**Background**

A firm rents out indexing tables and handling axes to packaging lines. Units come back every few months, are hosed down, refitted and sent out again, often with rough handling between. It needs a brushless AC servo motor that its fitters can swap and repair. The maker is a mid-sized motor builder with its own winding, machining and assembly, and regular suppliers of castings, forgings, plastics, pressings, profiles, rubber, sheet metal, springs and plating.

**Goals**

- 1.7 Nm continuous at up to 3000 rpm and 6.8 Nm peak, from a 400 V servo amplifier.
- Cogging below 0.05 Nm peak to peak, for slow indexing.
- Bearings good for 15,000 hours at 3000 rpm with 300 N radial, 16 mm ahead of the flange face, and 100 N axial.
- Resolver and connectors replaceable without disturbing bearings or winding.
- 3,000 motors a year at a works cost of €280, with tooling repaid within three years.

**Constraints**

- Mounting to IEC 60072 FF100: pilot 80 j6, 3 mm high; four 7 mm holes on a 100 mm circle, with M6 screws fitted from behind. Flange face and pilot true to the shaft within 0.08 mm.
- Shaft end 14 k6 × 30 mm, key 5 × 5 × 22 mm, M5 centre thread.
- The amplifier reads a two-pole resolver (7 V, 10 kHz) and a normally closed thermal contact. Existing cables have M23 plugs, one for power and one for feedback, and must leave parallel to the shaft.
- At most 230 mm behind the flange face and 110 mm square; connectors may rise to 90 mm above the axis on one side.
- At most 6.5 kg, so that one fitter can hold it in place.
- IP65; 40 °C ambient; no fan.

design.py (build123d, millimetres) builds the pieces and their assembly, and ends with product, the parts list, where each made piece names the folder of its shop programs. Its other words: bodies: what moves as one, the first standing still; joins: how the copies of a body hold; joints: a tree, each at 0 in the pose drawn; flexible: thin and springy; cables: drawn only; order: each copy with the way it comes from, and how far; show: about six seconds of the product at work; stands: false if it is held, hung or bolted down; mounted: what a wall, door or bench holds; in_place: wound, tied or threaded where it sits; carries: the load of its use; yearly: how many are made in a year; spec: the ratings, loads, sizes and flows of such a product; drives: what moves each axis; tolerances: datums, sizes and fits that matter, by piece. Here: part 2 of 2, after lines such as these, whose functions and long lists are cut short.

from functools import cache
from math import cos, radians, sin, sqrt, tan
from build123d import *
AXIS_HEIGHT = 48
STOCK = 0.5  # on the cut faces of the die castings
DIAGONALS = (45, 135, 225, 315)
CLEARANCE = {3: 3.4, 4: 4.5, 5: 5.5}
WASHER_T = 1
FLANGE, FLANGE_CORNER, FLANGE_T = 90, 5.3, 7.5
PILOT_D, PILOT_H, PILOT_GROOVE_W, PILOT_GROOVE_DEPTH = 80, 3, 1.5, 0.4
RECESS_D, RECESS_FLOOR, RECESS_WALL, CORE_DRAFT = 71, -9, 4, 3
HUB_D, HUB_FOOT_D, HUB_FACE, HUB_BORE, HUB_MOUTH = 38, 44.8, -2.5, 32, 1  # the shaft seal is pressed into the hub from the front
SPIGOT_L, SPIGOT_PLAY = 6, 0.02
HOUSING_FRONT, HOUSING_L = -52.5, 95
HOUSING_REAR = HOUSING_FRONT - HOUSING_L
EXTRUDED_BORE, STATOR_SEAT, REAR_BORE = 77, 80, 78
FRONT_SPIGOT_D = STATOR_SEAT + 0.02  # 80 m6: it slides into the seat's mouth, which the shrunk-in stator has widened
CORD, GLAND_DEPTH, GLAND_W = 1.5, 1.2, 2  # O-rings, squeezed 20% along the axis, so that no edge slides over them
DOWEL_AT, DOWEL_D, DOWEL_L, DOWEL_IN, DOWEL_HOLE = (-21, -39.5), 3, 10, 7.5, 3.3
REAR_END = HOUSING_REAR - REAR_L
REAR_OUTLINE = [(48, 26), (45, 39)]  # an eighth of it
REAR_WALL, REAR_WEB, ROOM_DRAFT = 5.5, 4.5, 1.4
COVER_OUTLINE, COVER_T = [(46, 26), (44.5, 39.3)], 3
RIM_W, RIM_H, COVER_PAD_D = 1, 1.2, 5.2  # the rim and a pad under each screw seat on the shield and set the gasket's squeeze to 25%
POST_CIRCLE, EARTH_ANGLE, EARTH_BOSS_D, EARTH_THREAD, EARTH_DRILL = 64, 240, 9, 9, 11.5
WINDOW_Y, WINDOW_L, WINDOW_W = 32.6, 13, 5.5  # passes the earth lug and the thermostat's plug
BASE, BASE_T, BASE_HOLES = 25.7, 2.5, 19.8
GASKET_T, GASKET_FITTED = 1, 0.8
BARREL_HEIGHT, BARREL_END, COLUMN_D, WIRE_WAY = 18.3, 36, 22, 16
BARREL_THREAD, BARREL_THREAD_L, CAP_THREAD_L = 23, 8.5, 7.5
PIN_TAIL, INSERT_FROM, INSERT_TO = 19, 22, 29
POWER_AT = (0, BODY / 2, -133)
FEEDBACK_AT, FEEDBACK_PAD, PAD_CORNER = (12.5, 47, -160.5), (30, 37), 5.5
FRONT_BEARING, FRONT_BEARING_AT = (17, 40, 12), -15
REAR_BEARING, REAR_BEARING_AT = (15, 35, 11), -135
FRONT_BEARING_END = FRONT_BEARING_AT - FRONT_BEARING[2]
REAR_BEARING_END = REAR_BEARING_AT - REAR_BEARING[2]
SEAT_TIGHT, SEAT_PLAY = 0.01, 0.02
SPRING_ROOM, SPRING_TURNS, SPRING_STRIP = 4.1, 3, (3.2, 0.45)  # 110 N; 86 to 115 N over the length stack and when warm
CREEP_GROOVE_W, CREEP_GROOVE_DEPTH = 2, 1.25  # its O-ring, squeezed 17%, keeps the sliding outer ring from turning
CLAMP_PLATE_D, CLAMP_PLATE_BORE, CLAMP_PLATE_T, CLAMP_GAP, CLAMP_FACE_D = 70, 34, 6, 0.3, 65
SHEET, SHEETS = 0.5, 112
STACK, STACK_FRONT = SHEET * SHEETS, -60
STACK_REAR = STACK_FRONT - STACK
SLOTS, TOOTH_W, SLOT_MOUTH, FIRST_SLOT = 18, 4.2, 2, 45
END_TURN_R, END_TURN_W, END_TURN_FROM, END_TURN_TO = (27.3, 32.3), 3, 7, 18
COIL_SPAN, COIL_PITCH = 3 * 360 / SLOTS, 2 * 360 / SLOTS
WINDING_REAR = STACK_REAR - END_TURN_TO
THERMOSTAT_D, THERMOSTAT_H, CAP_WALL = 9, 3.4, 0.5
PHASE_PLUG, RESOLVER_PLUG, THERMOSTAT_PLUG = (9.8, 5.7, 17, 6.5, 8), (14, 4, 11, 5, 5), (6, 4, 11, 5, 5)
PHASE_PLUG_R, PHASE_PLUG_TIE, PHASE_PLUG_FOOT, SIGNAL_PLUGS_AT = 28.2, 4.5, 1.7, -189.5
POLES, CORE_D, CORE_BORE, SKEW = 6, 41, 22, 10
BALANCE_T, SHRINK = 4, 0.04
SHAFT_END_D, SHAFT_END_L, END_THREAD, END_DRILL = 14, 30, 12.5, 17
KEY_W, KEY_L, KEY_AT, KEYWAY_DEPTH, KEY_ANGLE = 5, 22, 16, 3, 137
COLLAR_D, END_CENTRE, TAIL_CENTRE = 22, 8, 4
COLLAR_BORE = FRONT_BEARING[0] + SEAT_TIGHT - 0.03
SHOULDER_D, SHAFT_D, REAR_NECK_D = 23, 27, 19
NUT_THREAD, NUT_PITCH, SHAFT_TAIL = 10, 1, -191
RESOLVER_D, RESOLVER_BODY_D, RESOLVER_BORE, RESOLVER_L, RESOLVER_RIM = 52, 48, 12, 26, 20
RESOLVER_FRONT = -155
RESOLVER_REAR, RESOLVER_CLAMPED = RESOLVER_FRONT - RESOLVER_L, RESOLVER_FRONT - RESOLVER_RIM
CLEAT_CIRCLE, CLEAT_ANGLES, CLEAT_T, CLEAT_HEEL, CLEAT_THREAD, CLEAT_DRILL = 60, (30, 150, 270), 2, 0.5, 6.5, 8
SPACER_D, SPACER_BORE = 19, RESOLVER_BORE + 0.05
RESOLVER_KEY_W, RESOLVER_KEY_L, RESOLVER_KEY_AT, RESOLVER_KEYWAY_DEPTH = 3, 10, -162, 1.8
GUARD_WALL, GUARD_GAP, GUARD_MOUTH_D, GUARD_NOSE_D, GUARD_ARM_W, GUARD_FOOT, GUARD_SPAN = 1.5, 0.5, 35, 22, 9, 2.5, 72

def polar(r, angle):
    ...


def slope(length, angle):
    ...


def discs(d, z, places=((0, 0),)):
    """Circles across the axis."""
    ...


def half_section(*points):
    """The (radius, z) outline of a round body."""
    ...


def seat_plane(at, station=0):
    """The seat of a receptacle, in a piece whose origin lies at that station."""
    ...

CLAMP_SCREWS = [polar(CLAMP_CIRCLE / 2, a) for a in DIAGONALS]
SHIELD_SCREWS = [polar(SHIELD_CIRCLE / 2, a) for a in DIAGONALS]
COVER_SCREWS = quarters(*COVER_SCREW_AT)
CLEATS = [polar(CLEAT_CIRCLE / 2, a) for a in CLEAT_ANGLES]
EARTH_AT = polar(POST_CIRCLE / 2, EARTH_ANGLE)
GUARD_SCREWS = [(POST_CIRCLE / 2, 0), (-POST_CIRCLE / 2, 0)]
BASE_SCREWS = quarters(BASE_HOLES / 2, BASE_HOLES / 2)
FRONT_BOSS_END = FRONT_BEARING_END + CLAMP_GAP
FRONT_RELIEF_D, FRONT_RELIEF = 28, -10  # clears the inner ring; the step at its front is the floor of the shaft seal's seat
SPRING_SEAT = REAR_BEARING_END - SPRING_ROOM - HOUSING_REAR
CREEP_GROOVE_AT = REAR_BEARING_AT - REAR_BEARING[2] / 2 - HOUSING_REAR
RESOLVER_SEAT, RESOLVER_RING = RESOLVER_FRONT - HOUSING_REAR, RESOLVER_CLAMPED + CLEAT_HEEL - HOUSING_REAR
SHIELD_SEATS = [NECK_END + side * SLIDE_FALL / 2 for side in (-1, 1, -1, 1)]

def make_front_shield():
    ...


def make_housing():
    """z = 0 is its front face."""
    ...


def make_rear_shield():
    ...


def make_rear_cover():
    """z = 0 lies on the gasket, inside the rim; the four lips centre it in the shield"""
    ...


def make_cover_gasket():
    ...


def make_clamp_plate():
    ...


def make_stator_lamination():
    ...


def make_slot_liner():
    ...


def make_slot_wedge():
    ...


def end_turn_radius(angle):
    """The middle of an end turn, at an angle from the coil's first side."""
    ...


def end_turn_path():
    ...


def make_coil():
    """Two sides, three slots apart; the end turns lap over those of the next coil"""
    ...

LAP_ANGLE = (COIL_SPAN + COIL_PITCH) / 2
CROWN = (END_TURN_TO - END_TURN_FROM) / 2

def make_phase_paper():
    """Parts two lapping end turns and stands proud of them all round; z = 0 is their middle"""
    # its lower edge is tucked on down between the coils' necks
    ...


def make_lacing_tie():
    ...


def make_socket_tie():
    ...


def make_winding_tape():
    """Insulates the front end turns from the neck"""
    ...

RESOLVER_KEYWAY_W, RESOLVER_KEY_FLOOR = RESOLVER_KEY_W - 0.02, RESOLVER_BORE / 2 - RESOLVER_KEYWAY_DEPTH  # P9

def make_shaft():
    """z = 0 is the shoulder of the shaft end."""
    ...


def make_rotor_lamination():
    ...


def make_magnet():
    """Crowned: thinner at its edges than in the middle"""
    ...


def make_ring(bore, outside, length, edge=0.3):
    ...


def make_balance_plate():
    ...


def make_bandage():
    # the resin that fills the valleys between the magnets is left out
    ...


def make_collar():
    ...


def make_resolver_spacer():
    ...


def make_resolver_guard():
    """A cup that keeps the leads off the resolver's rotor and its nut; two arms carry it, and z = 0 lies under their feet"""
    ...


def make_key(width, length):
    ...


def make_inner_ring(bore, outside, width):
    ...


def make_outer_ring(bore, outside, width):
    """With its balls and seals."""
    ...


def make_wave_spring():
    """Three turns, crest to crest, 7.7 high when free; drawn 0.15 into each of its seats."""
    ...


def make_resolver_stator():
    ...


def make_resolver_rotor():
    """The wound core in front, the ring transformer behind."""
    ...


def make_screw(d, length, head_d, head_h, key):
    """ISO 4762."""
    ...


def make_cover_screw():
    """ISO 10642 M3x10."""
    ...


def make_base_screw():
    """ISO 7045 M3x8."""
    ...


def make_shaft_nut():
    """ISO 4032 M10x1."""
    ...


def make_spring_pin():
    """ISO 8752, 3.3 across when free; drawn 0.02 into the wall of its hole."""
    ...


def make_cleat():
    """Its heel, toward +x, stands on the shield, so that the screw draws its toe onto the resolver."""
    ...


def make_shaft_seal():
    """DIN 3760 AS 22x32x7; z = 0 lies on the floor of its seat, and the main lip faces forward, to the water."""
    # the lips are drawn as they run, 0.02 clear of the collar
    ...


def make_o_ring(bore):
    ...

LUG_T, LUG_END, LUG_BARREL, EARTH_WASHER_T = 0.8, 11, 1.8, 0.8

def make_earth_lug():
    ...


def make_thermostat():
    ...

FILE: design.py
def make_thermostat_cap():
    """A pocket that is open toward the leads, along +y; z = 0 lies on the end turn."""
    with BuildPart() as cap:
        for wall, mode in ((0, Mode.ADD), (CAP_WALL, Mode.SUBTRACT)):
            with BuildSketch(Plane.XY.offset(wall)):
                Circle(THERMOSTAT_D / 2 + CAP_WALL - wall)
                Rectangle(THERMOSTAT_D + 2 * (CAP_WALL - wall), THERMOSTAT_D / 2 + 5.5, align=(Align.CENTER, Align.MIN))
            extrude(amount=THERMOSTAT_H + 2 * (CAP_WALL - wall), mode=mode)
    return cap.part


def plug_nose(width, height, play):
    """The section of a plug's nose; the groove at one side is its key."""
    with BuildSketch(Plane.YZ) as nose:
        with Locations((0, height / 2)):
            Rectangle(width - 1.4 - play, height - 1.4 - play)
        with Locations((width / 2 - 2, 0.7)):
            Rectangle(0.8 + play, 1.4 + play, mode=Mode.SUBTRACT)
    return nose.sketch


def make_socket(width, height, length, nose, grip, feet=()):
    """Its mouth lies at x = 0, and the plug comes from +x; z = 0 is its underside."""
    with BuildPart() as socket:
        Box(length, width, height, align=(Align.MAX, Align.CENTER, Align.MIN))
        extrude(plug_nose(width, height, 0), nose, dir=(-1, 0, 0), mode=Mode.SUBTRACT)
        chamfer(socket.faces().sort_by(Axis.X)[-1].inner_wires()[0].edges(), 0.3)
        for y in feet:
            with Locations((-PHASE_PLUG_TIE, y)):
                Box(3, 1.2, PHASE_PLUG_FOOT, align=(Align.CENTER, Align.CENTER, Align.MAX))
    return socket.part


def make_plug(width, height, length, nose, grip):
    """In the place of its socket."""
    # the contacts and the barb of the latch are left out
    with BuildPart() as plug:
        with Locations((0, 0, 0.2)):
            Box(grip, width, height - 0.2, align=(Align.MIN, Align.CENTER, Align.MIN))
        extrude(plug_nose(width, height, 0.06), nose - 0.1, dir=(-1, 0, 0))
        with BuildSketch(Plane.XZ):
            Polygon((1, height), (grip - 1, height), (grip - 1, height + 1), (-3, height + 1), (-3, height + 0.3), (1, height + 0.3), align=None)
        extrude(amount=1.5, both=True)
    return plug.part


def make_star_point():
    with BuildPart() as splice:
        with BuildSketch(Plane.XZ):
            with Locations((0, 1.5)):
                RectangleRounded(4.5, 3, 1)
                SlotOverall(3, 1.4, mode=Mode.SUBTRACT)
        extrude(amount=4, both=True)
    return splice.part


def make_receptacle():
    """The angled shell: z = 0 is the underside of its flange, and the barrel points along +x."""
    head = [(4, -11.7), (9, -8.8), (12, -3.5), (12, 3.5), (9.5, 8.3), (4.5, 12)]
    flutes = [*[(12, z) for z in (-2.1, 0, 2.1)], *[(12 - 2.5 * f, 3.5 + 4.8 * f) for f in (0.3, 0.7)]]
    head_end, barrel = 23, Axis((0, 0, BARREL_HEIGHT), (1, 0, 0))
    with BuildPart() as shell:
        with BuildSketch(Plane.YZ.offset(head_end)):
            with Locations((0, BARREL_HEIGHT)):
                Polygon(*head, *[(-y, z) for y, z in reversed(head)], align=None)
        extrude(amount=-head_end - COLUMN_D)
        chamfer(shell.faces().sort_by(Axis.X)[-1].edges(), 0.6)
        # fine flutes along both flanks
        with BuildSketch(Plane.YZ.offset(head_end)):
            with Locations(*[(side * y, BARREL_HEIGHT + z) for y, z in flutes for side in (1, -1)]):
                RegularPolygon(0.3, 4)
        extrude(amount=-head_end - COLUMN_D, mode=Mode.SUBTRACT)
        # the back is round, in line with the column; a web stands under the barrel
        with BuildSketch():
            Circle(COLUMN_D / 2)
            with Locations((head_end / 2, 0)):
                Trapezoid(COLUMN_D + 2 * slope(head_end, 14), head_end, 90 - 14, rotation=90)
        extrude(amount=2 * BARREL_HEIGHT, mode=Mode.INTERSECT)
        extrude(discs(COLUMN_D, 0), BARREL_HEIGHT)
        Box(BASE / 2 - 0.5, WIRE_WAY, BARREL_HEIGHT, align=(Align.MIN, Align.CENTER, Align.MIN))
        # steps, neck and M23 thread
        crest, neck = BARREL_THREAD / 2, BARREL_END - BARREL_THREAD_L
        revolve(half_section(*[(x, BARREL_HEIGHT + r) for x, r in ((head_end, 0), (BARREL_END, 0), (BARREL_END, crest - 0.5), (BARREL_END - 0.5, crest), (neck, crest), (neck, 10.6), (25.3, 10.6),
                                                                    (25.3, 11.3), (24.2, 11.3), (24.2, 10.9), (head_end, 10.9))]), barrel)
        # the driver's way to the flange screws, and the latch on top
        extrude(discs(5.9, 0, BASE_SCREWS), 2 * BARREL_HEIGHT, mode=Mode.SUBTRACT)
        with Locations((head_end - 4.5, 0, BARREL_HEIGHT + 12)):
            Box(2.5, 4.5, 1, mode=Mode.SUBTRACT)
        with BuildSketch():
            RectangleRounded(BASE, BASE, 3)
            with Locations(*BASE_SCREWS):
                Circle(CLEARANCE[3] / 2, mode=Mode.SUBTRACT)
        extrude(amount=BASE_T)
        extrude(discs(WIRE_WAY, 0), BARREL_HEIGHT + 5, mode=Mode.SUBTRACT)
        revolve(half_section(*[(x, BARREL_HEIGHT + r) for x, r in ((0, 0), (BARREL_END, 0), (BARREL_END, 10.2), (INSERT_TO, 10.2), (INSERT_TO, 9.5), (14, 9.5), (14, 6.2), (0, 6.2))]), barrel,
                mode=Mode.SUBTRACT)
    return shell.part


POWER_PINS = [(0, 0), *[polar(6, a) for a in (65, 0, -65)]]
SPARE_PINS = [polar(6.5, 120 + 40 * k) for k in range(4)]
SIGNAL_PINS = [*[polar(6.5, 90 + 40 * k) for k in range(9)], *[polar(2.6, 30 + 120 * k) for k in range(3)]]


def make_insert(*groups):
    """Each group is the places of its pins and their diameter."""
    with BuildPart() as insert:
        with BuildSketch():
            Circle(9.5)
            for pins, d in groups:
                with Locations(*pins):
                    Circle(d / 2, mode=Mode.SUBTRACT)
        extrude(amount=INSERT_TO - INSERT_FROM)
        # the keyed collar round the pins
        with BuildSketch(Plane.XY.offset(INSERT_TO - INSERT_FROM)):
            Circle(10.2)
            Circle(8.9, mode=Mode.SUBTRACT)
            with Locations((0, -8.9)):
                Rectangle(2, 1.6)
        extrude(amount=BARREL_END - INSERT_TO - 0.5)
    return insert.part


def make_pin(d):
    with BuildPart() as pin:
        extrude(discs(d, 0), BARREL_END - 2 - PIN_TAIL)
        fillet(pin.edges().group_by(Axis.Z)[-1], 0.4 * d)
        extrude(discs(d + 0.8, 0), INSERT_FROM - PIN_TAIL)
    return pin.part


def make_base_gasket():
    with BuildPart() as gasket:
        with BuildSketch():
            RectangleRounded(BASE, BASE, 3)
            Circle(WIRE_WAY / 2, mode=Mode.SUBTRACT)
            with Locations(*BASE_SCREWS):
                Circle(CLEARANCE[3] / 2, mode=Mode.SUBTRACT)
        extrude(amount=GASKET_T)
    return gasket.part


def make_dust_cap():
    """z = 0 lies on the end of the barrel."""
    with BuildPart() as cap:
        with BuildSketch(Plane.XZ) as section:
            Polygon((0, 0), (BARREL_THREAD / 2, 0), (BARREL_THREAD / 2, -CAP_THREAD_L), (11.9, -8), (12.4, -8), (12.6, -2.5), (14.2, -0.3), (14.2, 1.5), (8, 1.5), (7.5, 1.2), (0, 1.2), align=None)
            fillet(section.vertices().group_by(Axis.X)[-1], 0.6)
        revolve(axis=Axis.Z)
    return cap.part


MOTOR = Plane((0, 0, AXIS_HEIGHT), x_dir=(0, 1, 0), z_dir=(1, 0, 0)).location


def at(station, place=(0, 0), turn=0, back=False):
    """A place in the motor; with back, the piece's z points to the rear."""
    return MOTOR * Location((*place, station), (0, 0, turn)) * Rotation(180 * back, 0, 0)


POWER = MOTOR * seat_plane(POWER_AT).location * Location((0, 0, GASKET_FITTED))
FEEDBACK = MOTOR * seat_plane(FEEDBACK_AT).location * Location((0, 0, GASKET_FITTED), (0, 0, 180))
STACK_MIDDLE = STACK_FRONT - STACK / 2
SLOT_ANGLES = [FIRST_SLOT + 360 / SLOTS * k for k in range(SLOTS)]
COIL_ANGLES = SLOT_ANGLES[::2]
END_TURNS = (STACK_FRONT + END_TURN_TO - CROWN, WINDING_REAR + CROWN)
LAPS = [(z, a + LAP_ANGLE) for z in END_TURNS for a in COIL_ANGLES]
PHASE_LAP = LAPS[-2]
POLE_PLACES = [(z, KEY_ANGLE + skew + 360 / POLES * k) for z, skew in ((STACK_MIDDLE, SKEW / 2), (STACK_REAR, -SKEW / 2)) for k in range(POLES)]
RING_FACE = HOUSING_REAR + RESOLVER_RING
LUG = at(RING_FACE - EARTH_WASHER_T, EARTH_AT, EARTH_ANGLE - 90, back=True)


def on_end_turn(coil):
    """A place on the outside of a rear end turn, where no other phase laps it; y points to the rear and z outward."""
    path = end_turn_path().rotate(Axis.Z, COIL_ANGLES[coil])
    ahead = path % 0.62
    out = Vector(ahead.Y, -ahead.X)
    return MOTOR * Plane(path @ 0.62 + out * END_TURN_W / 2 + Vector(0, 0, END_TURNS[1]), x_dir=-ahead, z_dir=out).location


def on_wall(angle, shift):
    """A place on a drafted inner wall of the rear shield; x runs clockwise along it and z points inward."""
    wall = REAR_OUTLINE[0][0] - REAR_WALL - slope(SIGNAL_PLUGS_AT - REAR_END + STOCK, ROOM_DRAFT)
    return at(SIGNAL_PLUGS_AT, turn=angle) * Plane((wall, -shift, 0), x_dir=(0, -1, 0), z_dir=(-1, 0, -slope(1, ROOM_DRAFT))).location


THERMOSTAT_COILS = (1, 2, 3)  # one in each phase
THERMOSTATS, STAR = [on_end_turn(k) for k in THERMOSTAT_COILS], on_end_turn(4) * Location((0, 1.5, 0))
PHASE_SOCKET = at(WINDING_REAR - PHASE_PLUG_FOOT, polar(PHASE_PLUG_R, PHASE_LAP[1]), PHASE_LAP[1] + 90, back=True) * Location((PHASE_PLUG_TIE, 0, 0))
RESOLVER_SOCKET, THERMOSTAT_SOCKET = on_wall(0, 10), on_wall(90, 8) * Rotation(0, 0, 180)


def in_barrel(receptacle, x, place=(0, 0)):
    return receptacle * Plane((x, place[0], BARREL_HEIGHT + place[1]), x_dir=(0, 1, 0), z_dir=(1, 0, 0)).location


if __name__ == "__main__":
    stator_lamination, rotor_lamination, magnet = make_stator_lamination(), make_rotor_lamination(), make_magnet()
    slot_liner, slot_wedge, coil, balance_plate = make_slot_liner(), make_slot_wedge(), make_coil(), make_balance_plate()
    phase_paper, lacing_tie, earth_washer = make_phase_paper(), make_lacing_tie(), make_ring(4.3, 7, EARTH_WASHER_T, 0)
    thermostat_cap, thermostat = make_thermostat_cap(), make_thermostat()
    shield_screw, clamp_screw, cleat_screw = make_screw(5, 16, 8.5, 5, 4), make_screw(4, 25, 7, 4, 3), make_screw(3, 8, 5.5, 3, 2.5)
    cover_screw, base_screw, lock_washer, cleat = make_cover_screw(), make_base_screw(), make_ring(5.3, 9, WASHER_T, 0), make_cleat()
    shield_seal, clamp_seal = make_ring(5.2, 8.9, WASHER_T, 0), make_ring(4.2, 7.9, WASHER_T, 0)
    receptacle, base_gasket, dust_cap, power_pin, signal_pin = make_receptacle(), make_base_gasket(), make_dust_cap(), make_pin(2), make_pin(1)
    squeeze = (GASKET_T + GASKET_FITTED) / 2
    assembly = Compound(children=[
        at(0) * make_front_shield(),  # Front shield-1
        at(HOUSING_FRONT) * make_housing(),  # Housing-1
        at(HOUSING_REAR) * make_rear_shield(),  # Rear shield-1
        at(REAR_END - RIM_H) * make_rear_cover(),  # Rear cover-1
        at(REAR_END - RIM_H) * make_cover_gasket(),  # Cover gasket-1
        at(HOUSING_FRONT - GLAND_DEPTH / 2) * make_o_ring(STATOR_SEAT),  # Front O-ring-1
        at(HOUSING_REAR + GLAND_DEPTH / 2) * make_o_ring(REAR_BORE),  # Rear O-ring-1
        at(HOUSING_REAR + DOWEL_IN - DOWEL_L, DOWEL_AT) * make_spring_pin(),  # Spring pin-1
        *[at(z, p) * lock_washer for z, p in zip(SHIELD_SEATS, SHIELD_SCREWS)],  # Lock washer
        *[at(z + WASHER_T, p) * shield_screw for z, p in zip(SHIELD_SEATS, SHIELD_SCREWS)],  # Front shield screw
        *[at(HOUSING_REAR - REAR_WEB, p, back=True) * shield_seal for p in SHIELD_SCREWS],  # Shield sealing washer
        *[at(HOUSING_REAR - REAR_WEB - WASHER_T, p, back=True) * shield_screw for p in SHIELD_SCREWS],  # Rear shield screw, thread lock
        *[at(REAR_END - RIM_H - COVER_T + 0.14, p, back=True) * cover_screw for p in COVER_SCREWS],  # Cover screw, thread lock
        *[at(STACK_REAR + SHEET * k, turn=FIRST_SLOT) * stator_lamination for k in range(SHEETS)],  # Stator lamination
        *[at(STACK_MIDDLE, turn=a) * slot_liner for a in SLOT_ANGLES],  # Slot liner
        *[at(STACK_MIDDLE, turn=a) * slot_wedge for a in SLOT_ANGLES],  # Slot wedge
        *[at(STACK_MIDDLE, turn=a) * coil for a in COIL_ANGLES],  # Stator coil
        *[at(z, turn=a) * phase_paper for z, a in LAPS],  # Phase paper
        *[at(z, turn=a) * lacing_tie for z, a in LAPS if (z, a) != PHASE_LAP],  # Lacing tie
        at(STACK_FRONT) * make_winding_tape(),  # Winding tape-1
        *[place * thermostat_cap for place in THERMOSTATS],  # Thermostat cap
        *[place * Location((0, 0, CAP_WALL)) * thermostat for place in THERMOSTATS],  # Thermostat
        STAR * make_star_point(),  # Star point-1
        at(PHASE_LAP[0], turn=PHASE_LAP[1], back=True) * make_socket_tie(),  # Socket tie-1
        PHASE_SOCKET * make_socket(*PHASE_PLUG, feet=[end_turn_radius(a) - PHASE_PLUG_R for a in (LAP_ANGLE, LAP_ANGLE - COIL_PITCH)]),  # Phase socket-1
        PHASE_SOCKET * make_plug(*PHASE_PLUG),  # Phase plug-1
        RESOLVER_SOCKET * make_socket(*RESOLVER_PLUG),  # Resolver socket-1
        RESOLVER_SOCKET * make_plug(*RESOLVER_PLUG),  # Resolver plug-1
        THERMOSTAT_SOCKET * make_socket(*THERMOSTAT_PLUG),  # Thermostat socket-1
        THERMOSTAT_SOCKET * make_plug(*THERMOSTAT_PLUG),  # Thermostat plug-1
        LUG * make_earth_lug(),  # Earth lug-1
        *[LUG * Location((0, 0, z)) * earth_washer for z in (-EARTH_WASHER_T, LUG_T)],  # Earth washer
        LUG * Location((0, 0, LUG_T + EARTH_WASHER_T)) * make_screw(4, 10, 7, 4, 3),  # Earth screw-1
        at(0, turn=KEY_ANGLE) * make_shaft(),  # Shaft-1
        at(KEY_AT, polar(SHAFT_END_D / 2 - KEYWAY_DEPTH, KEY_ANGLE), KEY_ANGLE) * Rotation(0, 90, 0) * make_key(KEY_W, KEY_L),  # Key-1
        at(FRONT_BEARING_AT) * make_collar(),  # Collar-1
        at(FRONT_RELIEF) * make_shaft_seal(),  # Shaft seal-1
        *[at(z) * balance_plate for z in (STACK_FRONT, STACK_REAR - BALANCE_T)],  # Balance plate
        *[at(STACK_FRONT - SHEET * (k + 1), turn=KEY_ANGLE) * rotor_lamination for k in range(SHEETS // 2)],  # Rotor lamination
        *[at(STACK_MIDDLE - SHEET * k, turn=KEY_ANGLE, back=True) * rotor_lamination for k in range(SHEETS // 2)],  # Rotor lamination
        *[at(z, turn=a) * magnet for z, a in POLE_PLACES[::2]],  # North rotor magnet
        *[at(z, turn=a) * magnet for z, a in POLE_PLACES[1::2]],  # South rotor magnet
        at(STACK_REAR - BALANCE_T / 2) * make_bandage(),  # Rotor bandage-1
        at(FRONT_BEARING_END) * make_inner_ring(*FRONT_BEARING),  # Front bearing inner ring-1
        at(FRONT_BEARING_END) * make_outer_ring(*FRONT_BEARING),  # Front bearing outer ring-1
        at(FRONT_BEARING_END - CLAMP_PLATE_T) * make_clamp_plate(),  # Clamp plate-1
        *[at(RECESS_FLOOR, p) * clamp_seal for p in CLAMP_SCREWS],  # Clamp sealing washer
        *[at(RECESS_FLOOR + WASHER_T, p) * clamp_screw for p in CLAMP_SCREWS],  # Clamp screw, thread lock
        at(REAR_BEARING_END) * make_inner_ring(*REAR_BEARING),  # Rear bearing inner ring-1
        at(REAR_BEARING_END) * make_outer_ring(*REAR_BEARING),  # Rear bearing outer ring-1
        at(HOUSING_REAR + CREEP_GROOVE_AT) * make_o_ring(REAR_BEARING[1]),  # Bearing O-ring-1
        at(REAR_BEARING_END - SPRING_ROOM / 2) * make_wave_spring(),  # Wave spring-1
        at(RESOLVER_FRONT) * make_resolver_spacer(),  # Resolver spacer-1
        at(RESOLVER_KEY_AT, polar(RESOLVER_KEY_FLOOR, KEY_ANGLE), KEY_ANGLE) * Rotation(0, 90, 0) * make_key(RESOLVER_KEY_W, RESOLVER_KEY_L),  # Resolver key-1
        at(RESOLVER_FRONT, turn=KEY_ANGLE) * make_resolver_rotor(),  # Resolver rotor-1
        at(RESOLVER_REAR, back=True) * make_shaft_nut(),  # Shaft nut, thread lock-1
        at(RESOLVER_FRONT) * make_resolver_stator(),  # Resolver stator-1
        *[at(RESOLVER_CLAMPED, p, a, back=True) * cleat for p, a in zip(CLEATS, CLEAT_ANGLES)],  # Resolver clamp
        *[at(RESOLVER_CLAMPED - CLEAT_T, p, back=True) * cleat_screw for p in CLEATS],  # Resolver screw, thread lock
        at(RING_FACE, turn=90) * make_resolver_guard(),  # Resolver guard-1
        *[at(RING_FACE - GUARD_FOOT, p, back=True) * cleat_screw for p in GUARD_SCREWS],  # Guard screw, thread lock
        POWER * receptacle,  # Power receptacle-1
        in_barrel(POWER, INSERT_FROM) * make_insert((POWER_PINS, 2), (SPARE_PINS, 1)),  # Power insert-1
        *[in_barrel(POWER, PIN_TAIL, p) * power_pin for p in POWER_PINS],  # Power pin
        *[in_barrel(POWER, PIN_TAIL, p) * signal_pin for p in SPARE_PINS],  # Spare pin
        FEEDBACK * receptacle,  # Feedback receptacle-1
        in_barrel(FEEDBACK, INSERT_FROM) * make_insert((SIGNAL_PINS, 1)),  # Feedback insert-1
        *[in_barrel(FEEDBACK, PIN_TAIL, p) * signal_pin for p in SIGNAL_PINS],  # Feedback pin
        *[r * Location((0, 0, -squeeze)) * base_gasket for r in (POWER, FEEDBACK)],  # Flange gasket
        *[r * Location((*p, BASE_T)) * base_screw for r in (POWER, FEEDBACK) for p in BASE_SCREWS],  # Receptacle screw, thread lock
        *[in_barrel(r, BARREL_END) * dust_cap for r in (POWER, FEEDBACK)],  # Dust cap
    ])


def copies(name, count):
    return [f"{name}-{k + 1}" for k in range(count)]


def one_by_one(names, way, travel):
    return [{"put": [name], "from": way, "travel": travel} for name in names]


def put(names, way, travel):
    return {"put": names.split(", ") if isinstance(names, str) else names, "from": way, "travel": travel}


def point(frame, place, way):
    """A point of a lead and its direction there, from the coordinates of a frame."""
    origin, spot, ahead = (frame * Location(p) for p in ((0, 0, 0), place, way))
    return ["frame", [round(v, 2) for v in spot.position], [round(v, 3) for v in (ahead.position - origin.position).normalized()]]


def round_winding(r, angle, behind, turn=1, rise=0):
    """A point of a lead that runs round the rear end winding."""
    return point(MOTOR, (*polar(r, angle), WINDING_REAR - behind), (*polar(turn, angle + 90), -rise))


def up_to_pin(receptacle, pin):
    """Up the column, round the elbow and into the crimp of a pin."""
    y, z, bend = 0.6 * pin[0], 0.6 * pin[1], 9
    return [point(receptacle, (-z, y, -2), (0, 0, 1)), point(receptacle, (-z, y, BARREL_HEIGHT - bend), (0, 0, 1)),
            point(receptacle, (bend, y, BARREL_HEIGHT + z), (1, 0, 0)), point(receptacle, (PIN_TAIL, pin[0], BARREL_HEIGHT + pin[1]), (1, 0, 0))]


def lead(d, colour, *through):
    return {"d": d, "finish": f"{colour} plastic", "through": list(through)}


def via(place, way):
    return point(MOTOR, place, way)


def pole(socket, sizes, y, plug, way=1):
    """Where a lead leaves the back of a socket, or of its plug."""
    return point(socket, (sizes[4] if plug else -sizes[2], y, sizes[1] / 2), (way, 0, 0))


def phase_lead(colour, coil, y):
    """From the start of a coil, behind the ties, to the socket."""
    start, r = COIL_ANGLES[coil], PHASE_PLUG_R + 1.1 * y
    return lead(1.4, colour, round_winding(END_TURN_R[0], start - 3, 0.2, rise=1.5), *[round_winding(r, a, 4.5) for a in range(round(start) + 25, 320, 40)], pole(PHASE_SOCKET, PHASE_PLUG, y, False))


def phase_tail(colour, y, pin):
    """From the plug to a pin of the power receptacle."""
    return lead(1.4, colour, pole(PHASE_SOCKET, PHASE_PLUG, y, True), round_winding(31 + 0.7 * y, 62, 4.5),
                via((0.6 * pin[0] + 2, 36, POWER_AT[2] - 2.2 - 0.45 * pin[1]), (-0.6, 1, 0.55)), *up_to_pin(POWER, pin))


def at_necks(r, angle, turn=1, out=0, behind=4.6):
    """A point of a lead that runs round the necks of the coils, outside and close behind the stack."""
    tangent, radial = polar(turn, angle + 90), polar(out, angle)
    return via((*polar(r, angle), STACK_REAR - behind), (tangent[0] + radial[0], tangent[1] + radial[1], 0))


def coil_link(coil):
    end = COIL_ANGLES[coil] + COIL_SPAN
    return lead(1.2, "#cfc79a", at_necks(33.5, end, out=0.6, behind=5), at_necks(36.3, end + 30), at_necks(34.1, end + COIL_SPAN, out=-0.5, behind=3.7))


def star_lead(coil, turn, x, *between):
    return lead(1, "#cfc79a", at_necks(33.5, COIL_ANGLES[coil] + COIL_SPAN, turn, 0.6, 5), *between, point(STAR, (x, -4, 1.5), (0, 1, 0)))


def resolver_lead(colour, k):
    """Out of the resolver's rear face, with a loop that lets it be turned 60 degrees each way."""
    x, y = 1.2 * k - 3, 2 * k - 5
    z = SIGNAL_PLUGS_AT + y
    return lead(0.9, colour, via((x, -22, RESOLVER_REAR), (0, 0, -1)), via((x - 3, -26.5, z - 0.7), (-1, -0.9, 0)), via((-16, -33.5, z), (0, -1, 0)), via((-6, -39, z), (1, 0, 0)),
                via((18, -32, z), (1, 0.1, 0)), via((33, -29, z), (1, 0.5, 0)), pole(RESOLVER_SOCKET, RESOLVER_PLUG, y, True, -1))


def resolver_tail(colour, k, pin):
    y = 2 * k - 5
    return lead(0.9, colour, pole(RESOLVER_SOCKET, RESOLVER_PLUG, y, False, -1), via((32.5, 12, SIGNAL_PLUGS_AT + y), (-0.3, 1, 0)), via((27 - 0.5 * y, 27, -181 + 0.5 * y), (-0.4, 0.5, 1)),
                via((19 - 0.4 * y, 33, -166), (-0.5, 0.6, 1)), *up_to_pin(FEEDBACK, pin))


def in_cap(k, side, way=1):
    """Where a lead runs in the cap of a thermostat, from the switch to the mouth."""
    return [point(THERMOSTATS[k], (-1.2 * side, y, 2.2), (0, way, 0)) for y in (THERMOSTAT_D / 2 - 0.2, 10)]


def thermostat_link(k):
    """In a glass sleeve, from one thermostat to the next."""
    return lead(1.4, "white", *in_cap(k, 1), round_winding(33, COIL_ANGLES[THERMOSTAT_COILS[k]] + 58, 9), *reversed(in_cap(k + 1, -1, -1)))


def thermostat_lead(side):
    """In a glass sleeve, from the first or the last thermostat through the window of the rear shield to the plug."""
    x = 2.6 + 0.9 * side
    way_back = [round_winding(29.5, a, 10.6, -1) for a in (190, 150)] if side > 0 else []
    return lead(1.4, "white", *in_cap(-1 if side > 0 else 0, side), *way_back,
                via((-11.5, 28.5 - 0.8 * side, -144.6), (1, 0, 0)), via((x, WINDOW_Y - 0.5, HOUSING_REAR - 2.5), (0.2, 0.2, -1)), via((x - 2, WINDOW_Y, -168), (-0.3, 0, -1)),
                via((-4, 37, -182 - side), (0, 0.4, -1)), pole(THERMOSTAT_SOCKET, THERMOSTAT_PLUG, side, True, -1))


def thermostat_tail(side, pin):
    return lead(0.9, "white", pole(THERMOSTAT_SOCKET, THERMOSTAT_PLUG, side, False, -1), via((25 + side, 38.5, -183), (0, -0.2, 1)), via((16 + side, 35, -169), (-0.4, 0, 1)), *up_to_pin(FEEDBACK, pin))


def earth_lead():
    """From the lug, half round the resolver and through the window to the middle pin."""
    return lead(1.6, "#7fb31e", point(LUG, (LUG_END - 1, 0, LUG_BARREL + 0.1), (1, 0, 0)), via((-32, -12, -183), (-0.2, 1, -0.5)), via((-33, 10, -186), (0.3, 1, 0)), via((-18, 28, -184), (1, 0.5, 0.4)),
                via((-5, WINDOW_Y, -168), (0.2, 0, 1)), via((-3.6, WINDOW_Y, HOUSING_REAR - REAR_WEB), (0, 0, 1)), via((-3, WINDOW_Y + 0.5, -142), (0, 0.15, 1)), *up_to_pin(POWER, POWER_PINS[0]))


def fit(d, z, size, position=None):
    """A seat about the axis of a piece, with its band and its position to the datums."""
    return {"at": [d / 2, 0, z], "size": size, "ra": 0.8, **({"position": position} if position else {})}


def level(r, z, place=0.05):
    """A face in the chain that sets the wave spring, the seals, the clamps and the resolver's place along the shaft."""
    return {"at": [r, 0, z], "place": place}


def along(frame, way, length):
    """A move in the motor, from a direction in a frame."""
    return [round(length * v, 2) for v in point(frame, (0, 0, 0), way)[2]]


GENERAL, JOINT_FACE_R = "ISO 2768-mK", 42.5
FRONT, REAR, ABOVE = [1, 0, 0], [-1, 0, 0], [0, 0, 1]
STATOR_SHEETS, ROTOR_SHEETS = copies("Stator lamination", SHEETS), copies("Rotor lamination", SHEETS)
PACKS = {"front pack": ROTOR_SHEETS[:SHEETS // 2], "rear pack": ROTOR_SHEETS[SHEETS // 2:]}
COILS, PAPERS, TIES = copies("Stator coil", SLOTS // 2), copies("Phase paper", len(LAPS)), copies("Lacing tie", len(LAPS) - 1)
TIES.insert(LAPS.index(PHASE_LAP), "Socket tie-1")
MAGNETS = [name for pair in zip(copies("North rotor magnet", POLES), copies("South rotor magnet", POLES)) for name in pair]
BASE_SCREW_NAMES = copies("Receptacle screw, thread lock", 8)
PHASES = (("black", 4, -3), ("brown", 5, 3), ("grey", 6, 0))  # colour, first coil, place in the plug
RESOLVER_COLOURS = ("red", "black", "yellow", "blue", "orange", "green")
MAGNET = "NdFeB arc magnet N38SH, 47 x 41 x 28, 54 degrees, crowned to 2 at the edges, magnetised through its thickness"
POWER_UNIT = "M23 angled power receptacle, 8 pins, 630 V 20 A, IP67"
FEEDBACK_UNIT = "M23 angled signal receptacle, 12 pins, 160 V 7 A, IP67"
RESOLVER_UNIT = "hollow-shaft resolver, size 21, 2 poles, 7 V 10 kHz, bore 12 with keyway 3"
PHASE_UNIT = "keyed latching wire-to-wire connector with tie saddle, 3 poles at 3 mm, 600 V 8 A, 150 C"
SIGNAL_UNIT = "keyed latching wire-to-wire connector with adhesive base, {} poles at 2 mm, 125 V 2 A, 125 C"
PAINT = "#24282c paint"
PLUG_THREAD = {"male": True, "d": BARREL_THREAD, "pitch": 1, "from": [BARREL_END - BARREL_THREAD_L, 0, BARREL_HEIGHT], "to": [BARREL_END, 0, BARREL_HEIGHT]}
SHAFT_NUT = "Shaft nut, thread lock-1"

product = {
    "name": "Brushless AC servo motor, 90 mm flange, 1.7 Nm, 3000 rpm, with resolver",
    "yearly": 3000,
    "pieces": {
        "Front shield": {"folder": "front_shield", "material": "aluminium A380", "finish": PAINT, "inside": "aluminium"},
        "Housing": {"folder": "housing", "material": "aluminium 6063-T6", "finish": PAINT},
        # the rear shield's inside is masked too, and with it the turned seat of the earth lug
        "Rear shield": {"folder": "rear_shield", "material": "aluminium A380", "finish": PAINT, "inside": "aluminium"},
        "Rear cover": {"folder": "rear_cover", "material": "aluminium A380", "finish": PAINT},
        # gaskets and O-rings are drawn at their free thickness, into what squeezes them
        "Cover gasket": {"folder": "cover_gasket", "material": "rubber NBR", "finish": "black rubber"},  # 50 Shore A
        "Clamp plate": {"folder": "clamp_plate", "material": "mild steel S235", "finish": "zinc steel"},
        "Stator lamination": {"folder": "stator_lamination", "material": "electrical steel M400-50A", "finish": "steel"},
        "Slot liner": {"folder": "slot_liner", "material": "PET", "finish": "white plastic"},
        "Slot wedge": {"folder": "slot_wedge", "material": "PET", "finish": "#e0d2a8 plastic"},
        "Shaft": {"folder": "shaft", "material": "steel C45", "finish": "steel", "threads": [{"male": True, "d": NUT_THREAD, "pitch": NUT_PITCH, "from": [0, 0, RESOLVER_REAR], "to": [0, 0, SHAFT_TAIL]}]},
        "Collar": {"folder": "collar", "material": "steel C45", "finish": "steel"},
        "Rotor lamination": {"folder": "rotor_lamination", "material": "electrical steel M400-50A", "finish": "steel"},
        "Balance plate": {"folder": "balance_plate", "material": "aluminium 6061-T6", "finish": "aluminium"},
        "Resolver spacer": {"folder": "resolver_spacer", "material": "free-cutting steel 11SMnPb30", "finish": "blackened steel"},
        "Resolver guard": {"folder": "resolver_guard", "material": "PA6-GF30", "finish": "#2f7d4f plastic"},
        "Stator coil": {"bought": "enamelled copper winding wire 0.53 mm, grade 2, class H, 90 turns", "material": "copper", "finish": "copper", "grams": 45},  # with its resin; it fills 73% of the lined slot
        "Phase paper": {"bought": "aramid insulating paper, slit strip 0.18 x 14, class H", "material": "aramid paper", "finish": "#e0d2a8 plastic", "grams": 0.06},
        "Lacing tie": {"bought": "braided glass lacing tape 1.5 x 0.3, class H", "material": "glass fibre", "finish": "white plastic", "grams": 0.03},
        "Socket tie": {"bought": "braided glass lacing tape 1.5 x 0.3, class H, tied after impregnation", "material": "glass fibre", "finish": "white plastic", "grams": 0.04},
        "Winding tape": {"bought": "glass-polyester insulating tape 0.2 x 21, class H, two layers", "material": "glass fibre", "finish": "#cfc79a plastic", "grams": 3},
        # the cap, and 4 kV glass sleeves from inside it to the plug, are the reinforced insulation between the winding and the feedback circuit
        # without the shaft seal's drag the winding reaches about 100 C at the rated point; in a slow overload the thermostats open before any film in the slots passes 130 C, and in a stall that is to be tested
        "Thermostat": {"bought": "bimetal thermostat, normally closed, 120 C, 250 V 2.5 A, with sleeved leads", "material": "PBT-GF30", "finish": "white plastic", "grams": 1.5},
        "Thermostat cap": {"bought": "insulating cap for a 9 mm thermostat, three layers of aramid and polyimide, 0.5 thick, 4 kV", "material": "aramid paper", "finish": "#d08a2c plastic", "grams": 0.2},
        "Star point": {"bought": "parallel crimp splice 1.5 mm2, sleeved", "material": "copper", "finish": "blue plastic", "grams": 0.5},
        "Phase socket": {"bought": PHASE_UNIT, "material": "PPS-GF40", "finish": "black plastic", "grams": 1.4},
        "Phase plug": {"bought": PHASE_UNIT, "material": "PPS-GF40", "finish": "black plastic", "grams": 1.2},
        "Resolver socket": {"bought": SIGNAL_UNIT.format(6), "material": "PBT-GF30 V0", "finish": "white plastic", "grams": 0.8},
        "Resolver plug": {"bought": SIGNAL_UNIT.format(6), "material": "PBT-GF30 V0", "finish": "white plastic", "grams": 0.7},
        "Thermostat socket": {"bought": SIGNAL_UNIT.format(2), "material": "PBT-GF30 V0", "finish": "white plastic", "grams": 0.3},
        "Thermostat plug": {"bought": SIGNAL_UNIT.format(2), "material": "PBT-GF30 V0", "finish": "white plastic", "grams": 0.3},
        "Earth lug": {"bought": "ring terminal DIN 46234 4-1", "material": "copper", "finish": "tin", "grams": 0.6},
        # north and south alternate round each ring, and like poles of the two rings lie behind each other; a pole tester checks them before the bandage goes on
        "North rotor magnet": {"bought": f"{MAGNET}, north outward, marked red", "material": "NdFeB", "finish": "nickel", "grams": 11.4},
        "South rotor magnet": {"bought": f"{MAGNET}, south outward, marked green", "material": "NdFeB", "finish": "nickel", "grams": 11.4},
        "Rotor bandage": {"bought": "resin-impregnated glass banding tape 0.25 x 10, two layers", "material": "glass fibre", "finish": "#cfc79a plastic", "grams": 9},
        "Key": {"bought": "parallel key DIN 6885 A 5x5x22", "material": "steel C45", "finish": "steel", "grams": 4},
        "Resolver key": {"bought": "parallel key DIN 6885 A 3x3x10", "material": "steel C45", "finish": "steel", "grams": 0.65},
        # both bearings are 2RS C3, greased for life; balls, cage and seals are drawn with the outer ring
        "Front bearing inner ring": {"bought": "BEARING 6203"},
        "Front bearing outer ring": {"bought": "BEARING 6203"},
        "Rear bearing inner ring": {"bought": "BEARING 6202"},
        "Rear bearing outer ring": {"bought": "BEARING 6202"},
        "Wave spring": {"bought": "crest-to-crest wave spring for a 35 bore, 3 turns of 3.2 x 0.45, free height 7.7, 30.5 N/mm, 110 N at 4.1", "material": "spring steel", "finish": "blackened steel", "grams": 3.3,
                        "flexible": True},
        "Resolver stator": {"bought": RESOLVER_UNIT, "material": "steel", "finish": "steel", "grams": 190},

        "Resolver rotor": {"bought": RESOLVER_UNIT, "material": "steel", "finish": "copper", "grams": 90},
        "Resolver clamp": {"bought": "synchro clamp 3.2 x 11 x 2, heel 0.5", "material": "stainless steel 304", "finish": "steel", "grams": 1.4},
        "Power receptacle": {"bought": POWER_UNIT, "material": "zinc", "finish": PAINT, "grams": 85, "threads": [PLUG_THREAD]},
        "Power insert": {"bought": POWER_UNIT, "material": "PA6-GF30 V0", "finish": "#9c2f26 plastic", "grams": 4},
        "Power pin": {"bought": POWER_UNIT, "material": "brass C360", "finish": "gold", "grams": 0.5},
        "Spare pin": {"bought": POWER_UNIT, "material": "brass C360", "finish": "gold", "grams": 0.14},
        "Feedback receptacle": {"bought": FEEDBACK_UNIT, "material": "zinc", "finish": PAINT, "grams": 85, "threads": [PLUG_THREAD]},
        "Feedback insert": {"bought": FEEDBACK_UNIT, "material": "PA6-GF30 V0", "finish": "black plastic", "grams": 4},
        "Feedback pin": {"bought": FEEDBACK_UNIT, "material": "brass C360", "finish": "gold", "grams": 0.14},
        "Flange gasket": {"bought": "flat gasket for M23 receptacle flange 25.7 x 1", "material": "rubber FKM", "finish": "black rubber", "grams": 1},
        "Dust cap": {"bought": "screw-on dust cap for M23 receptacle", "material": "LDPE", "finish": "black plastic", "grams": 2,
                     "threads": [{"male": False, "d": BARREL_THREAD, "pitch": 1, "from": [0, 0, 0], "to": [0, 0, -CAP_THREAD_L]}]},
        # the two large O-rings are stretched 1.3% onto their spigots, and drawn so
        "Front O-ring": {"bought": "ORING 79x1.5", "material": "rubber NBR"},
        "Rear O-ring": {"bought": "ORING 77x1.5", "material": "rubber NBR"},
        "Bearing O-ring": {"bought": "ORING 35x1.5", "material": "rubber NBR"},
        # packed with grease between its lips, and led over the collar's edge by a thin sleeve; renewed at each refit
        "Shaft seal": {"bought": "radial shaft seal DIN 3760 AS 22x32x7, FKM, stainless spring", "material": "rubber FKM", "finish": "black rubber", "grams": 5},
        "Spring pin": {"bought": "slotted spring pin ISO 8752, 3 x 10", "material": "spring steel", "finish": "blackened steel", "grams": 0.35},
        "Lock washer": {"bought": "serrated safety washer S5, 5.3 x 9 x 1", "material": "spring steel", "finish": "blackened steel", "grams": 0.3},
        "Earth washer": {"bought": "serrated safety washer S4, 4.3 x 7 x 0.8", "material": "spring steel", "finish": "zinc steel", "grams": 0.15},
        # the holes of the rear shield's, the clamp's and the receptacles' screws lead inside: washers shut the first two, and the thread lock the last
        "Shield sealing washer": {"bought": "sealing ring DIN 7603 A 5 x 9 x 1", "material": "aluminium", "finish": "aluminium", "grams": 0.11},
        "Clamp sealing washer": {"bought": "sealing ring DIN 7603 A 4 x 8 x 1", "material": "aluminium", "finish": "aluminium", "grams": 0.1},
        "Front shield screw": {"bought": "ISO4762 M5x16", "finish": "blackened steel"},  # 5 Nm, by a long ball-end bit through the mounting hole, 5 degrees off its axis
        "Rear shield screw, thread lock": {"bought": "ISO4762 M5x16", "finish": "blackened steel"},
        "Clamp screw, thread lock": {"bought": "ISO4762 M4x25", "finish": "zinc steel"},  # 2 Nm
        "Cover screw, thread lock": {"bought": "ISO10642 M3x10", "finish": "blackened steel"},  # 0.8 Nm
        "Earth screw": {"bought": "ISO4762 M4x10", "finish": "zinc steel"},  # 2 Nm, with one serrated washer under the lug and one over it
        "Guard screw, thread lock": {"bought": "ISO4762 M3x8", "finish": "zinc steel"},  # 0.2 Nm
        "Resolver screw, thread lock": {"bought": "ISO4762 M3x8", "finish": "zinc steel"},  # 0.5 Nm, after the resolver is turned to its null
        "Receptacle screw, thread lock": {"bought": "ISO7045 M3x8", "finish": "blackened steel"},
        "Shaft nut, thread lock": {"bought": "ISO4032 M10x1"},
    },
    "bodies": {
        "frame": ["Front shield-1", "Housing-1", "Rear shield-1"],
        "rotor": ["Shaft-1", "Key-1", "Collar-1", *copies("Balance plate", 2), *ROTOR_SHEETS, *MAGNETS, "Rotor bandage-1", "Front bearing inner ring-1", "Rear bearing inner ring-1",
                  "Resolver spacer-1", "Resolver key-1", "Resolver rotor-1", SHAFT_NUT],
    },
    "joins": [
        *[[a, b, "weld"] for a, b in zip(STATOR_SHEETS, STATOR_SHEETS[1:])],
        *[[sheet, "Housing-1", "press"] for sheet in STATOR_SHEETS],
        # the impregnating resin bonds all that lies in the slots and on the end windings; one or two neighbours of each are named
        *[[liner, STATOR_SHEETS[0], "glue"] for liner in copies("Slot liner", SLOTS)],
        *[[f"Slot wedge-{k + 1}", COILS[(k - 3 * (k % 2)) % SLOTS // 2], "glue"] for k in range(SLOTS)],
        *[[f"Slot liner-{k + 1}", COILS[(k - 3 * (k % 2)) % SLOTS // 2], "glue"] for k in range(SLOTS)],
        *[[paper, COILS[k % len(COILS)], "glue"] for k, paper in enumerate(PAPERS)],
        *[[tie, COILS[k % len(COILS)], "tie"] for k, tie in enumerate(TIES)], ["Socket tie-1", "Phase socket-1", "tie"],
        *[[f"Thermostat cap-{k + 1}", COILS[coil], "glue"] for k, coil in enumerate(THERMOSTAT_COILS)],
        *[[f"Thermostat-{k + 1}", f"Thermostat cap-{k + 1}", "glue"] for k in range(len(THERMOSTAT_COILS))], ["Star point-1", COILS[4], "glue"], ["Winding tape-1", "Slot liner-1", "glue"],
        # the rotor sheets are stacked on a keyed mandrel and laser-welded along their six nibs into two like packs, each of which is pressed on in one stroke
        *[[a, b, "weld"] for pack in PACKS.values() for a, b in zip(pack, pack[1:])],
        *[[sheet, "Shaft-1", "press"] for sheet in ROTOR_SHEETS],
        *[[name, "Shaft-1", "press"] for name in (*copies("Balance plate", 2), "Collar-1", "Key-1", "Resolver key-1", "Front bearing inner ring-1", "Rear bearing inner ring-1")],
        # a magnet is bonded to all the sheets under it; the middle one is named
        *[[name, ROTOR_SHEETS[SHEETS // 4 + SHEETS // 2 * (k // POLES)], "glue"] for k, name in enumerate(MAGNETS)],
        *[["Rotor bandage-1", name, "glue"] for name in (*MAGNETS, *copies("Balance plate", 2))],
        ["Spring pin-1", "Housing-1", "press"], ["Shaft seal-1", "Front shield-1", "press"], ["Resolver socket-1", "Rear shield-1", "glue"], ["Thermostat socket-1", "Rear shield-1", "glue"],
        # the gasket has an adhesive back, and is stuck into its bed before the cover goes on
        ["Cover gasket-1", "Rear cover-1", "glue"],
    ],
    "joints": [{"name": "shaft", "type": "hinge", "on": "frame", "moves": "rotor", "at": [0, 0, AXIS_HEIGHT], "axis": FRONT}],
    "drives": [{"joint": "shaft", "by": [COILS[0], MAGNETS[0]], "rated": 1.7, "peak": 6.8, "speed": 18000, "brake": False}],
    # Supply, all from the servo amplifier in its cabinet, which also holds the fuses and the stop circuit:
    #   phases U, V, W: 400 V, 1.36 A (5.3 A peak) with the shaft seal's drag, power pins 2, 3, 4, through the phase plug; three coils in series in each, joined by sleeved links and at the star point
    #   earth: power pin 1, unbroken, to the lug on a turned boss of the rear shield, and on through the bare joint faces and four M5 screws to the housing
    #   the four thin pins of the power receptacle are free, as there is no brake
    #   the pins are counted as their copies are, not as the insert is marked
    #   resolver: excitation 7 V 10 kHz 50 mA, sine and cosine, three pairs on the feedback receptacle, through the resolver plug
    #   thermostats, three in series: 24 V 10 mA from the amplifier's thermal input, one pair on the feedback receptacle, through the thermostat plug
    "cables": [
        *[phase_lead(colour, coil, y) for colour, coil, y in PHASES],
        *[phase_tail(colour, y, pin) for (colour, _, y), pin in zip(PHASES, (POWER_PINS[1], POWER_PINS[2], POWER_PINS[3]))],
        *[coil_link(coil) for coil in (4, 5, 6, 7, 8, 0)],
        star_lead(1, 1, -1, at_necks(37.6, 165), *[at_necks(37.4, a, behind=2.8) for a in (195, 236)]), star_lead(2, 1, 0, at_necks(37.6, 205), at_necks(37, 232)), star_lead(3, 1, 1),
        earth_lead(),
        *[resolver_lead(colour, k) for k, colour in enumerate(RESOLVER_COLOURS)],
        *[resolver_tail(colour, k, SIGNAL_PINS[2 + k]) for k, colour in enumerate(RESOLVER_COLOURS)],
        thermostat_lead(-1), thermostat_link(0), thermostat_link(1), thermostat_lead(1), thermostat_tail(-1, SIGNAL_PINS[0]), thermostat_tail(1, SIGNAL_PINS[1]),
    ],
    "order": [
        {"group": "stator", "steps": [
            {"put": STATOR_SHEETS[:1]}, *one_by_one(STATOR_SHEETS[1:], FRONT, 5),
            put(copies("Slot liner", SLOTS), FRONT, 70),
            # the coils are wound on a form, and a machine draws them into the slots together with the wedges
            put(copies("Slot wedge", SLOTS), FRONT, 70), *[{"put": [name], "in_place": "wound"} for name in COILS],
            put(PAPERS[:len(COILS)], FRONT, 20), put(PAPERS[len(COILS):], REAR, 20), {"put": copies("Lacing tie", len(LAPS) - 1), "in_place": "tied"},
            {"put": ["Winding tape-1"], "in_place": "wound"}, *[step for k, place in enumerate(THERMOSTATS) for step in (
                put(f"Thermostat cap-{k + 1}", along(place, (0, 0, 1), 1), 10), put(f"Thermostat-{k + 1}", REAR, 20))], put("Star point-1", along(STAR, (0, 0, 1), 1), 10),
            put("Phase socket-1", REAR, 10), {"put": ["Socket tie-1"], "in_place": "tied"}]},
        *[{"group": name, "steps": [{"put": pack[:1]}, *one_by_one(pack[1:], REAR, 5)]} for name, pack in PACKS.items()],
        # bearing and clamp plate go into the open shield on the bench, where a gripper holds the plate by its bore between the guides
        {"group": "front end", "steps": [
            {"put": ["Front shield-1"]}, put("Front bearing inner ring-1, Front bearing outer ring-1", REAR, 50), put("Clamp plate-1", REAR, 40),
            put(copies("Clamp sealing washer", 4), FRONT, 15), put(copies("Clamp screw, thread lock", 4), FRONT, 40), put("Front O-ring-1", REAR, 15)]},
        {"group": "rotor", "steps": [
            {"put": ["Shaft-1"]}, put("Balance plate-1", REAR, 140), *[put(f"@{name}", REAR, 135) for name in PACKS], put("Balance plate-2", REAR, 80),
            *[put([name], [0, *polar(1, a)], 10) for name, (_, a) in zip(MAGNETS, POLE_PLACES)],
            {"put": ["Rotor bandage-1"], "in_place": "wound"},
            put("Rear bearing inner ring-1, Rear bearing outer ring-1", REAR, 60), put("Resolver spacer-1", REAR, 50), put("Resolver key-1", [0, *polar(1, KEY_ANGLE)], 10),
            # a tube through the hub bears on the inner ring while the shaft is pressed in
            put("@front end", FRONT, 95), put("Collar-1", FRONT, 50), put("Shaft seal-1", FRONT, 45)]},
        {"group": "rear end", "steps": [
            {"put": ["Rear shield-1"]}, put("Wave spring-1", FRONT, 25), {"put": ["Bearing O-ring-1"], "in_place": "opened"}, put("Rear O-ring-1", FRONT, 20)]},
        {"group": "cover", "steps": [{"put": ["Rear cover-1"]}, put("Cover gasket-1", FRONT, 10)]},
        # the stator goes in on a mandrel that is keyed to a slot and to the spring pin's hole, which clocks phase U to the housing
        {"put": ["Housing-1"]}, put("@stator", FRONT, 100), put("Spring pin-1", REAR, 10),
        # both receptacles are wired on the bench; the plugs and the earth lug on their tails drop through the wire ways
        put("Flange gasket-1", ABOVE, 10), put(["Power receptacle-1", "Power insert-1", *copies("Power pin", len(POWER_PINS)), *copies("Spare pin", len(SPARE_PINS))], ABOVE, 20),
        put(BASE_SCREW_NAMES[:4], ABOVE, 40), {"put": ["Phase plug-1"], "path": [along(PHASE_SOCKET, (1, 0, 0), PHASE_PLUG[3]), [-20, 0, 0]]},
        # the earth lug and the thermostat's plug pass through the window as the shield comes on
        put("@rear end", REAR, 20), put(copies("Shield sealing washer", 4), REAR, 55), put(copies("Rear shield screw, thread lock", 4), REAR, 70),
        put("Earth washer-1", REAR, 30), put("Earth lug-1", REAR, 30), put("Earth washer-2", REAR, 30), put("Earth screw-1", REAR, 40),
        put("@rotor", FRONT, 150),
        *[{"put": [f"Lock washer-{k + 1}"], "path": [[3, 0, 0], [0, *polar(25, a)]]} for k, a in enumerate(DIAGONALS)],
        *[{"put": [f"Front shield screw-{k + 1}"], "path": [[18, 0, 0], [0, *polar(25, a)]]} for k, a in enumerate(DIAGONALS)],
        put("Resolver rotor-1", REAR, 50), put([SHAFT_NUT], REAR, 25), put("Resolver stator-1", REAR, 50),
        put(copies("Resolver clamp", 3), REAR, 30), put(copies("Resolver screw, thread lock", 3), REAR, 35),
        put("Flange gasket-2", ABOVE, 10), put(["Feedback receptacle-1", "Feedback insert-1", *copies("Feedback pin", len(SIGNAL_PINS))], ABOVE, 20), put(BASE_SCREW_NAMES[4:], ABOVE, 40),
        *[step for name, frame in (("Resolver", RESOLVER_SOCKET), ("Thermostat", THERMOSTAT_SOCKET)) for step in (
            {"put": [f"{name} socket-1"], "path": [along(frame, (0, 0, 1), 2), [-25, 0, 0]]}, {"put": [f"{name} plug-1"], "path": [along(frame, (1, 0, 0), 6), [-25, 0, 0]]})],
        put("Resolver guard-1", REAR, 30), put(copies("Guard screw, thread lock", 2), REAR, 35), put("@cover", REAR, 10), put(copies("Cover screw, thread lock", 4), REAR, 15),
        put("Key-1", [0, *polar(1, KEY_ANGLE)], 10), put("Dust cap-1", FRONT, 15), put("Dust cap-2", REAR, 15),
    ],
    # each finished motor is gauged to IEC 60072-1: flange face and pilot run true to the shaft within 0.08
    "tolerances": {
        "Front shield": {"general": GENERAL, "datums": [[JOINT_FACE_R, 0, HOUSING_FRONT], [FRONT_SPIGOT_D / 2, 0, HOUSING_FRONT - SPIGOT_L / 2]], "features": [
            fit(FRONT_SPIGOT_D, HOUSING_FRONT - SPIGOT_L / 2, "js6"), fit(FRONT_BEARING[1], FRONT_BEARING_AT - 6, "H6", 0.02), fit(HUB_BORE, FRONT_RELIEF + 3, "H8", 0.05),
            level(FRONT_BEARING[1] / 2 - 1.5, FRONT_BEARING_AT), level(FRONT_BEARING[1] / 2 + 2, FRONT_BOSS_END), level(FLANGE / 2 - 1.5, 0, 0.02),
            fit(PILOT_D, PILOT_H / 2, [-0.007, 0.012], 0.03)]},  # j6
        "Housing": {"general": GENERAL, "datums": [[JOINT_FACE_R, 0, 0], [STATOR_SEAT / 2, 0, -STACK / 2]], "features": [
            fit(STATOR_SEAT, -STACK / 2, "JS7"), fit(REAR_BORE, SPIGOT_L - HOUSING_L, "JS7", 0.02), level(JOINT_FACE_R, -HOUSING_L, 0.02),
            fit(STATOR_SEAT + 2 * GLAND_W, -GLAND_DEPTH / 2, "H9"), level((STATOR_SEAT + GLAND_W) / 2, -GLAND_DEPTH, 0.03),
            fit(REAR_BORE + 2 * GLAND_W, GLAND_DEPTH / 2 - HOUSING_L, "H9"), level((REAR_BORE + GLAND_W) / 2, GLAND_DEPTH - HOUSING_L, 0.03)]},
        "Rear shield": {"general": GENERAL, "datums": [[JOINT_FACE_R, 0, 0], [(REAR_BORE - SPIGOT_PLAY) / 2, 0, SPIGOT_L / 2]], "features": [
            fit(REAR_BORE - SPIGOT_PLAY, SPIGOT_L / 2, "js6"), fit(REAR_BEARING[1], CREEP_GROOVE_AT / 2, "H6", 0.02), fit(REAR_BEARING[1] + 2 * CREEP_GROOVE_DEPTH, CREEP_GROOVE_AT, "H9"),
            fit(RESOLVER_D + 2 * SEAT_PLAY, RESOLVER_SEAT - 10, "H7", 0.05),
            level(REAR_BEARING[1] / 2 - 2, SPRING_SEAT), level(RESOLVER_D / 2 - 1, RESOLVER_SEAT), level(RESOLVER_D / 2 + 2, RESOLVER_RING)]},
        "Shaft": {"general": GENERAL, "datums": [[(FRONT_BEARING[0] + SHOULDER_D) / 4, 0, FRONT_BEARING_END], [(FRONT_BEARING[0] + SEAT_TIGHT) / 2, 0, FRONT_BEARING_AT]], "features": [
            fit(FRONT_BEARING[0] + SEAT_TIGHT, FRONT_BEARING_AT, "js5"), fit(REAR_BEARING[0] + SEAT_TIGHT, REAR_BEARING_AT - 5, "js5", 0.01),
            fit(CORE_BORE, STACK_FRONT + 3, "js5", 0.02), fit(SHAFT_END_D, 2, [0, 0.012], 0.02), fit(RESOLVER_BORE - SEAT_PLAY, RESOLVER_FRONT - 10, "h6", 0.02),
            level((REAR_BEARING[0] + REAR_NECK_D) / 4, REAR_BEARING_AT)]},
        "Resolver spacer": {"general": GENERAL, "datums": [[SPACER_D / 2 - 1.5, 0, 0]], "features": [level(SPACER_D / 2 - 1.5, REAR_BEARING_END - RESOLVER_FRONT)]},
        "Collar": {"general": GENERAL, "features": [fit(COLLAR_BORE, -FRONT_BEARING_AT / 2, "JS6"), fit(COLLAR_D, -FRONT_BEARING_AT / 2, "h9")]},
        "Balance plate": {"general": GENERAL, "features": [fit(CORE_BORE - SHRINK, BALANCE_T / 2, "JS6")]},
    },
    "show": [{"move": {"shaft": -90}, "seconds": 1}, {"move": {"shaft": 0}, "seconds": 1}, {"move": {"shaft": 1080}, "seconds": 2.5, "steady": True}, {"move": {"shaft": 0}, "seconds": 1.5}],
    "carries": [{"on": ["Shaft-1"], "newtons": 300}],
    "stands": False,
    "mounted": ["Front shield-1"],
    "spec": {"size": [235, 96, None], "grams": 5500, "volts": 400, "watts": 500, "ip": 65, "rpm": 3000, "mates": [["Front shield-1", "PCD 100"]],
             "loads": [{"on": "Shaft-1", "newtons": 300, "way": [0, 0, -1], "at": [KEY_AT, 0, AXIS_HEIGHT]}, {"joint": "shaft", "newton_metres": 6.8}]},
}
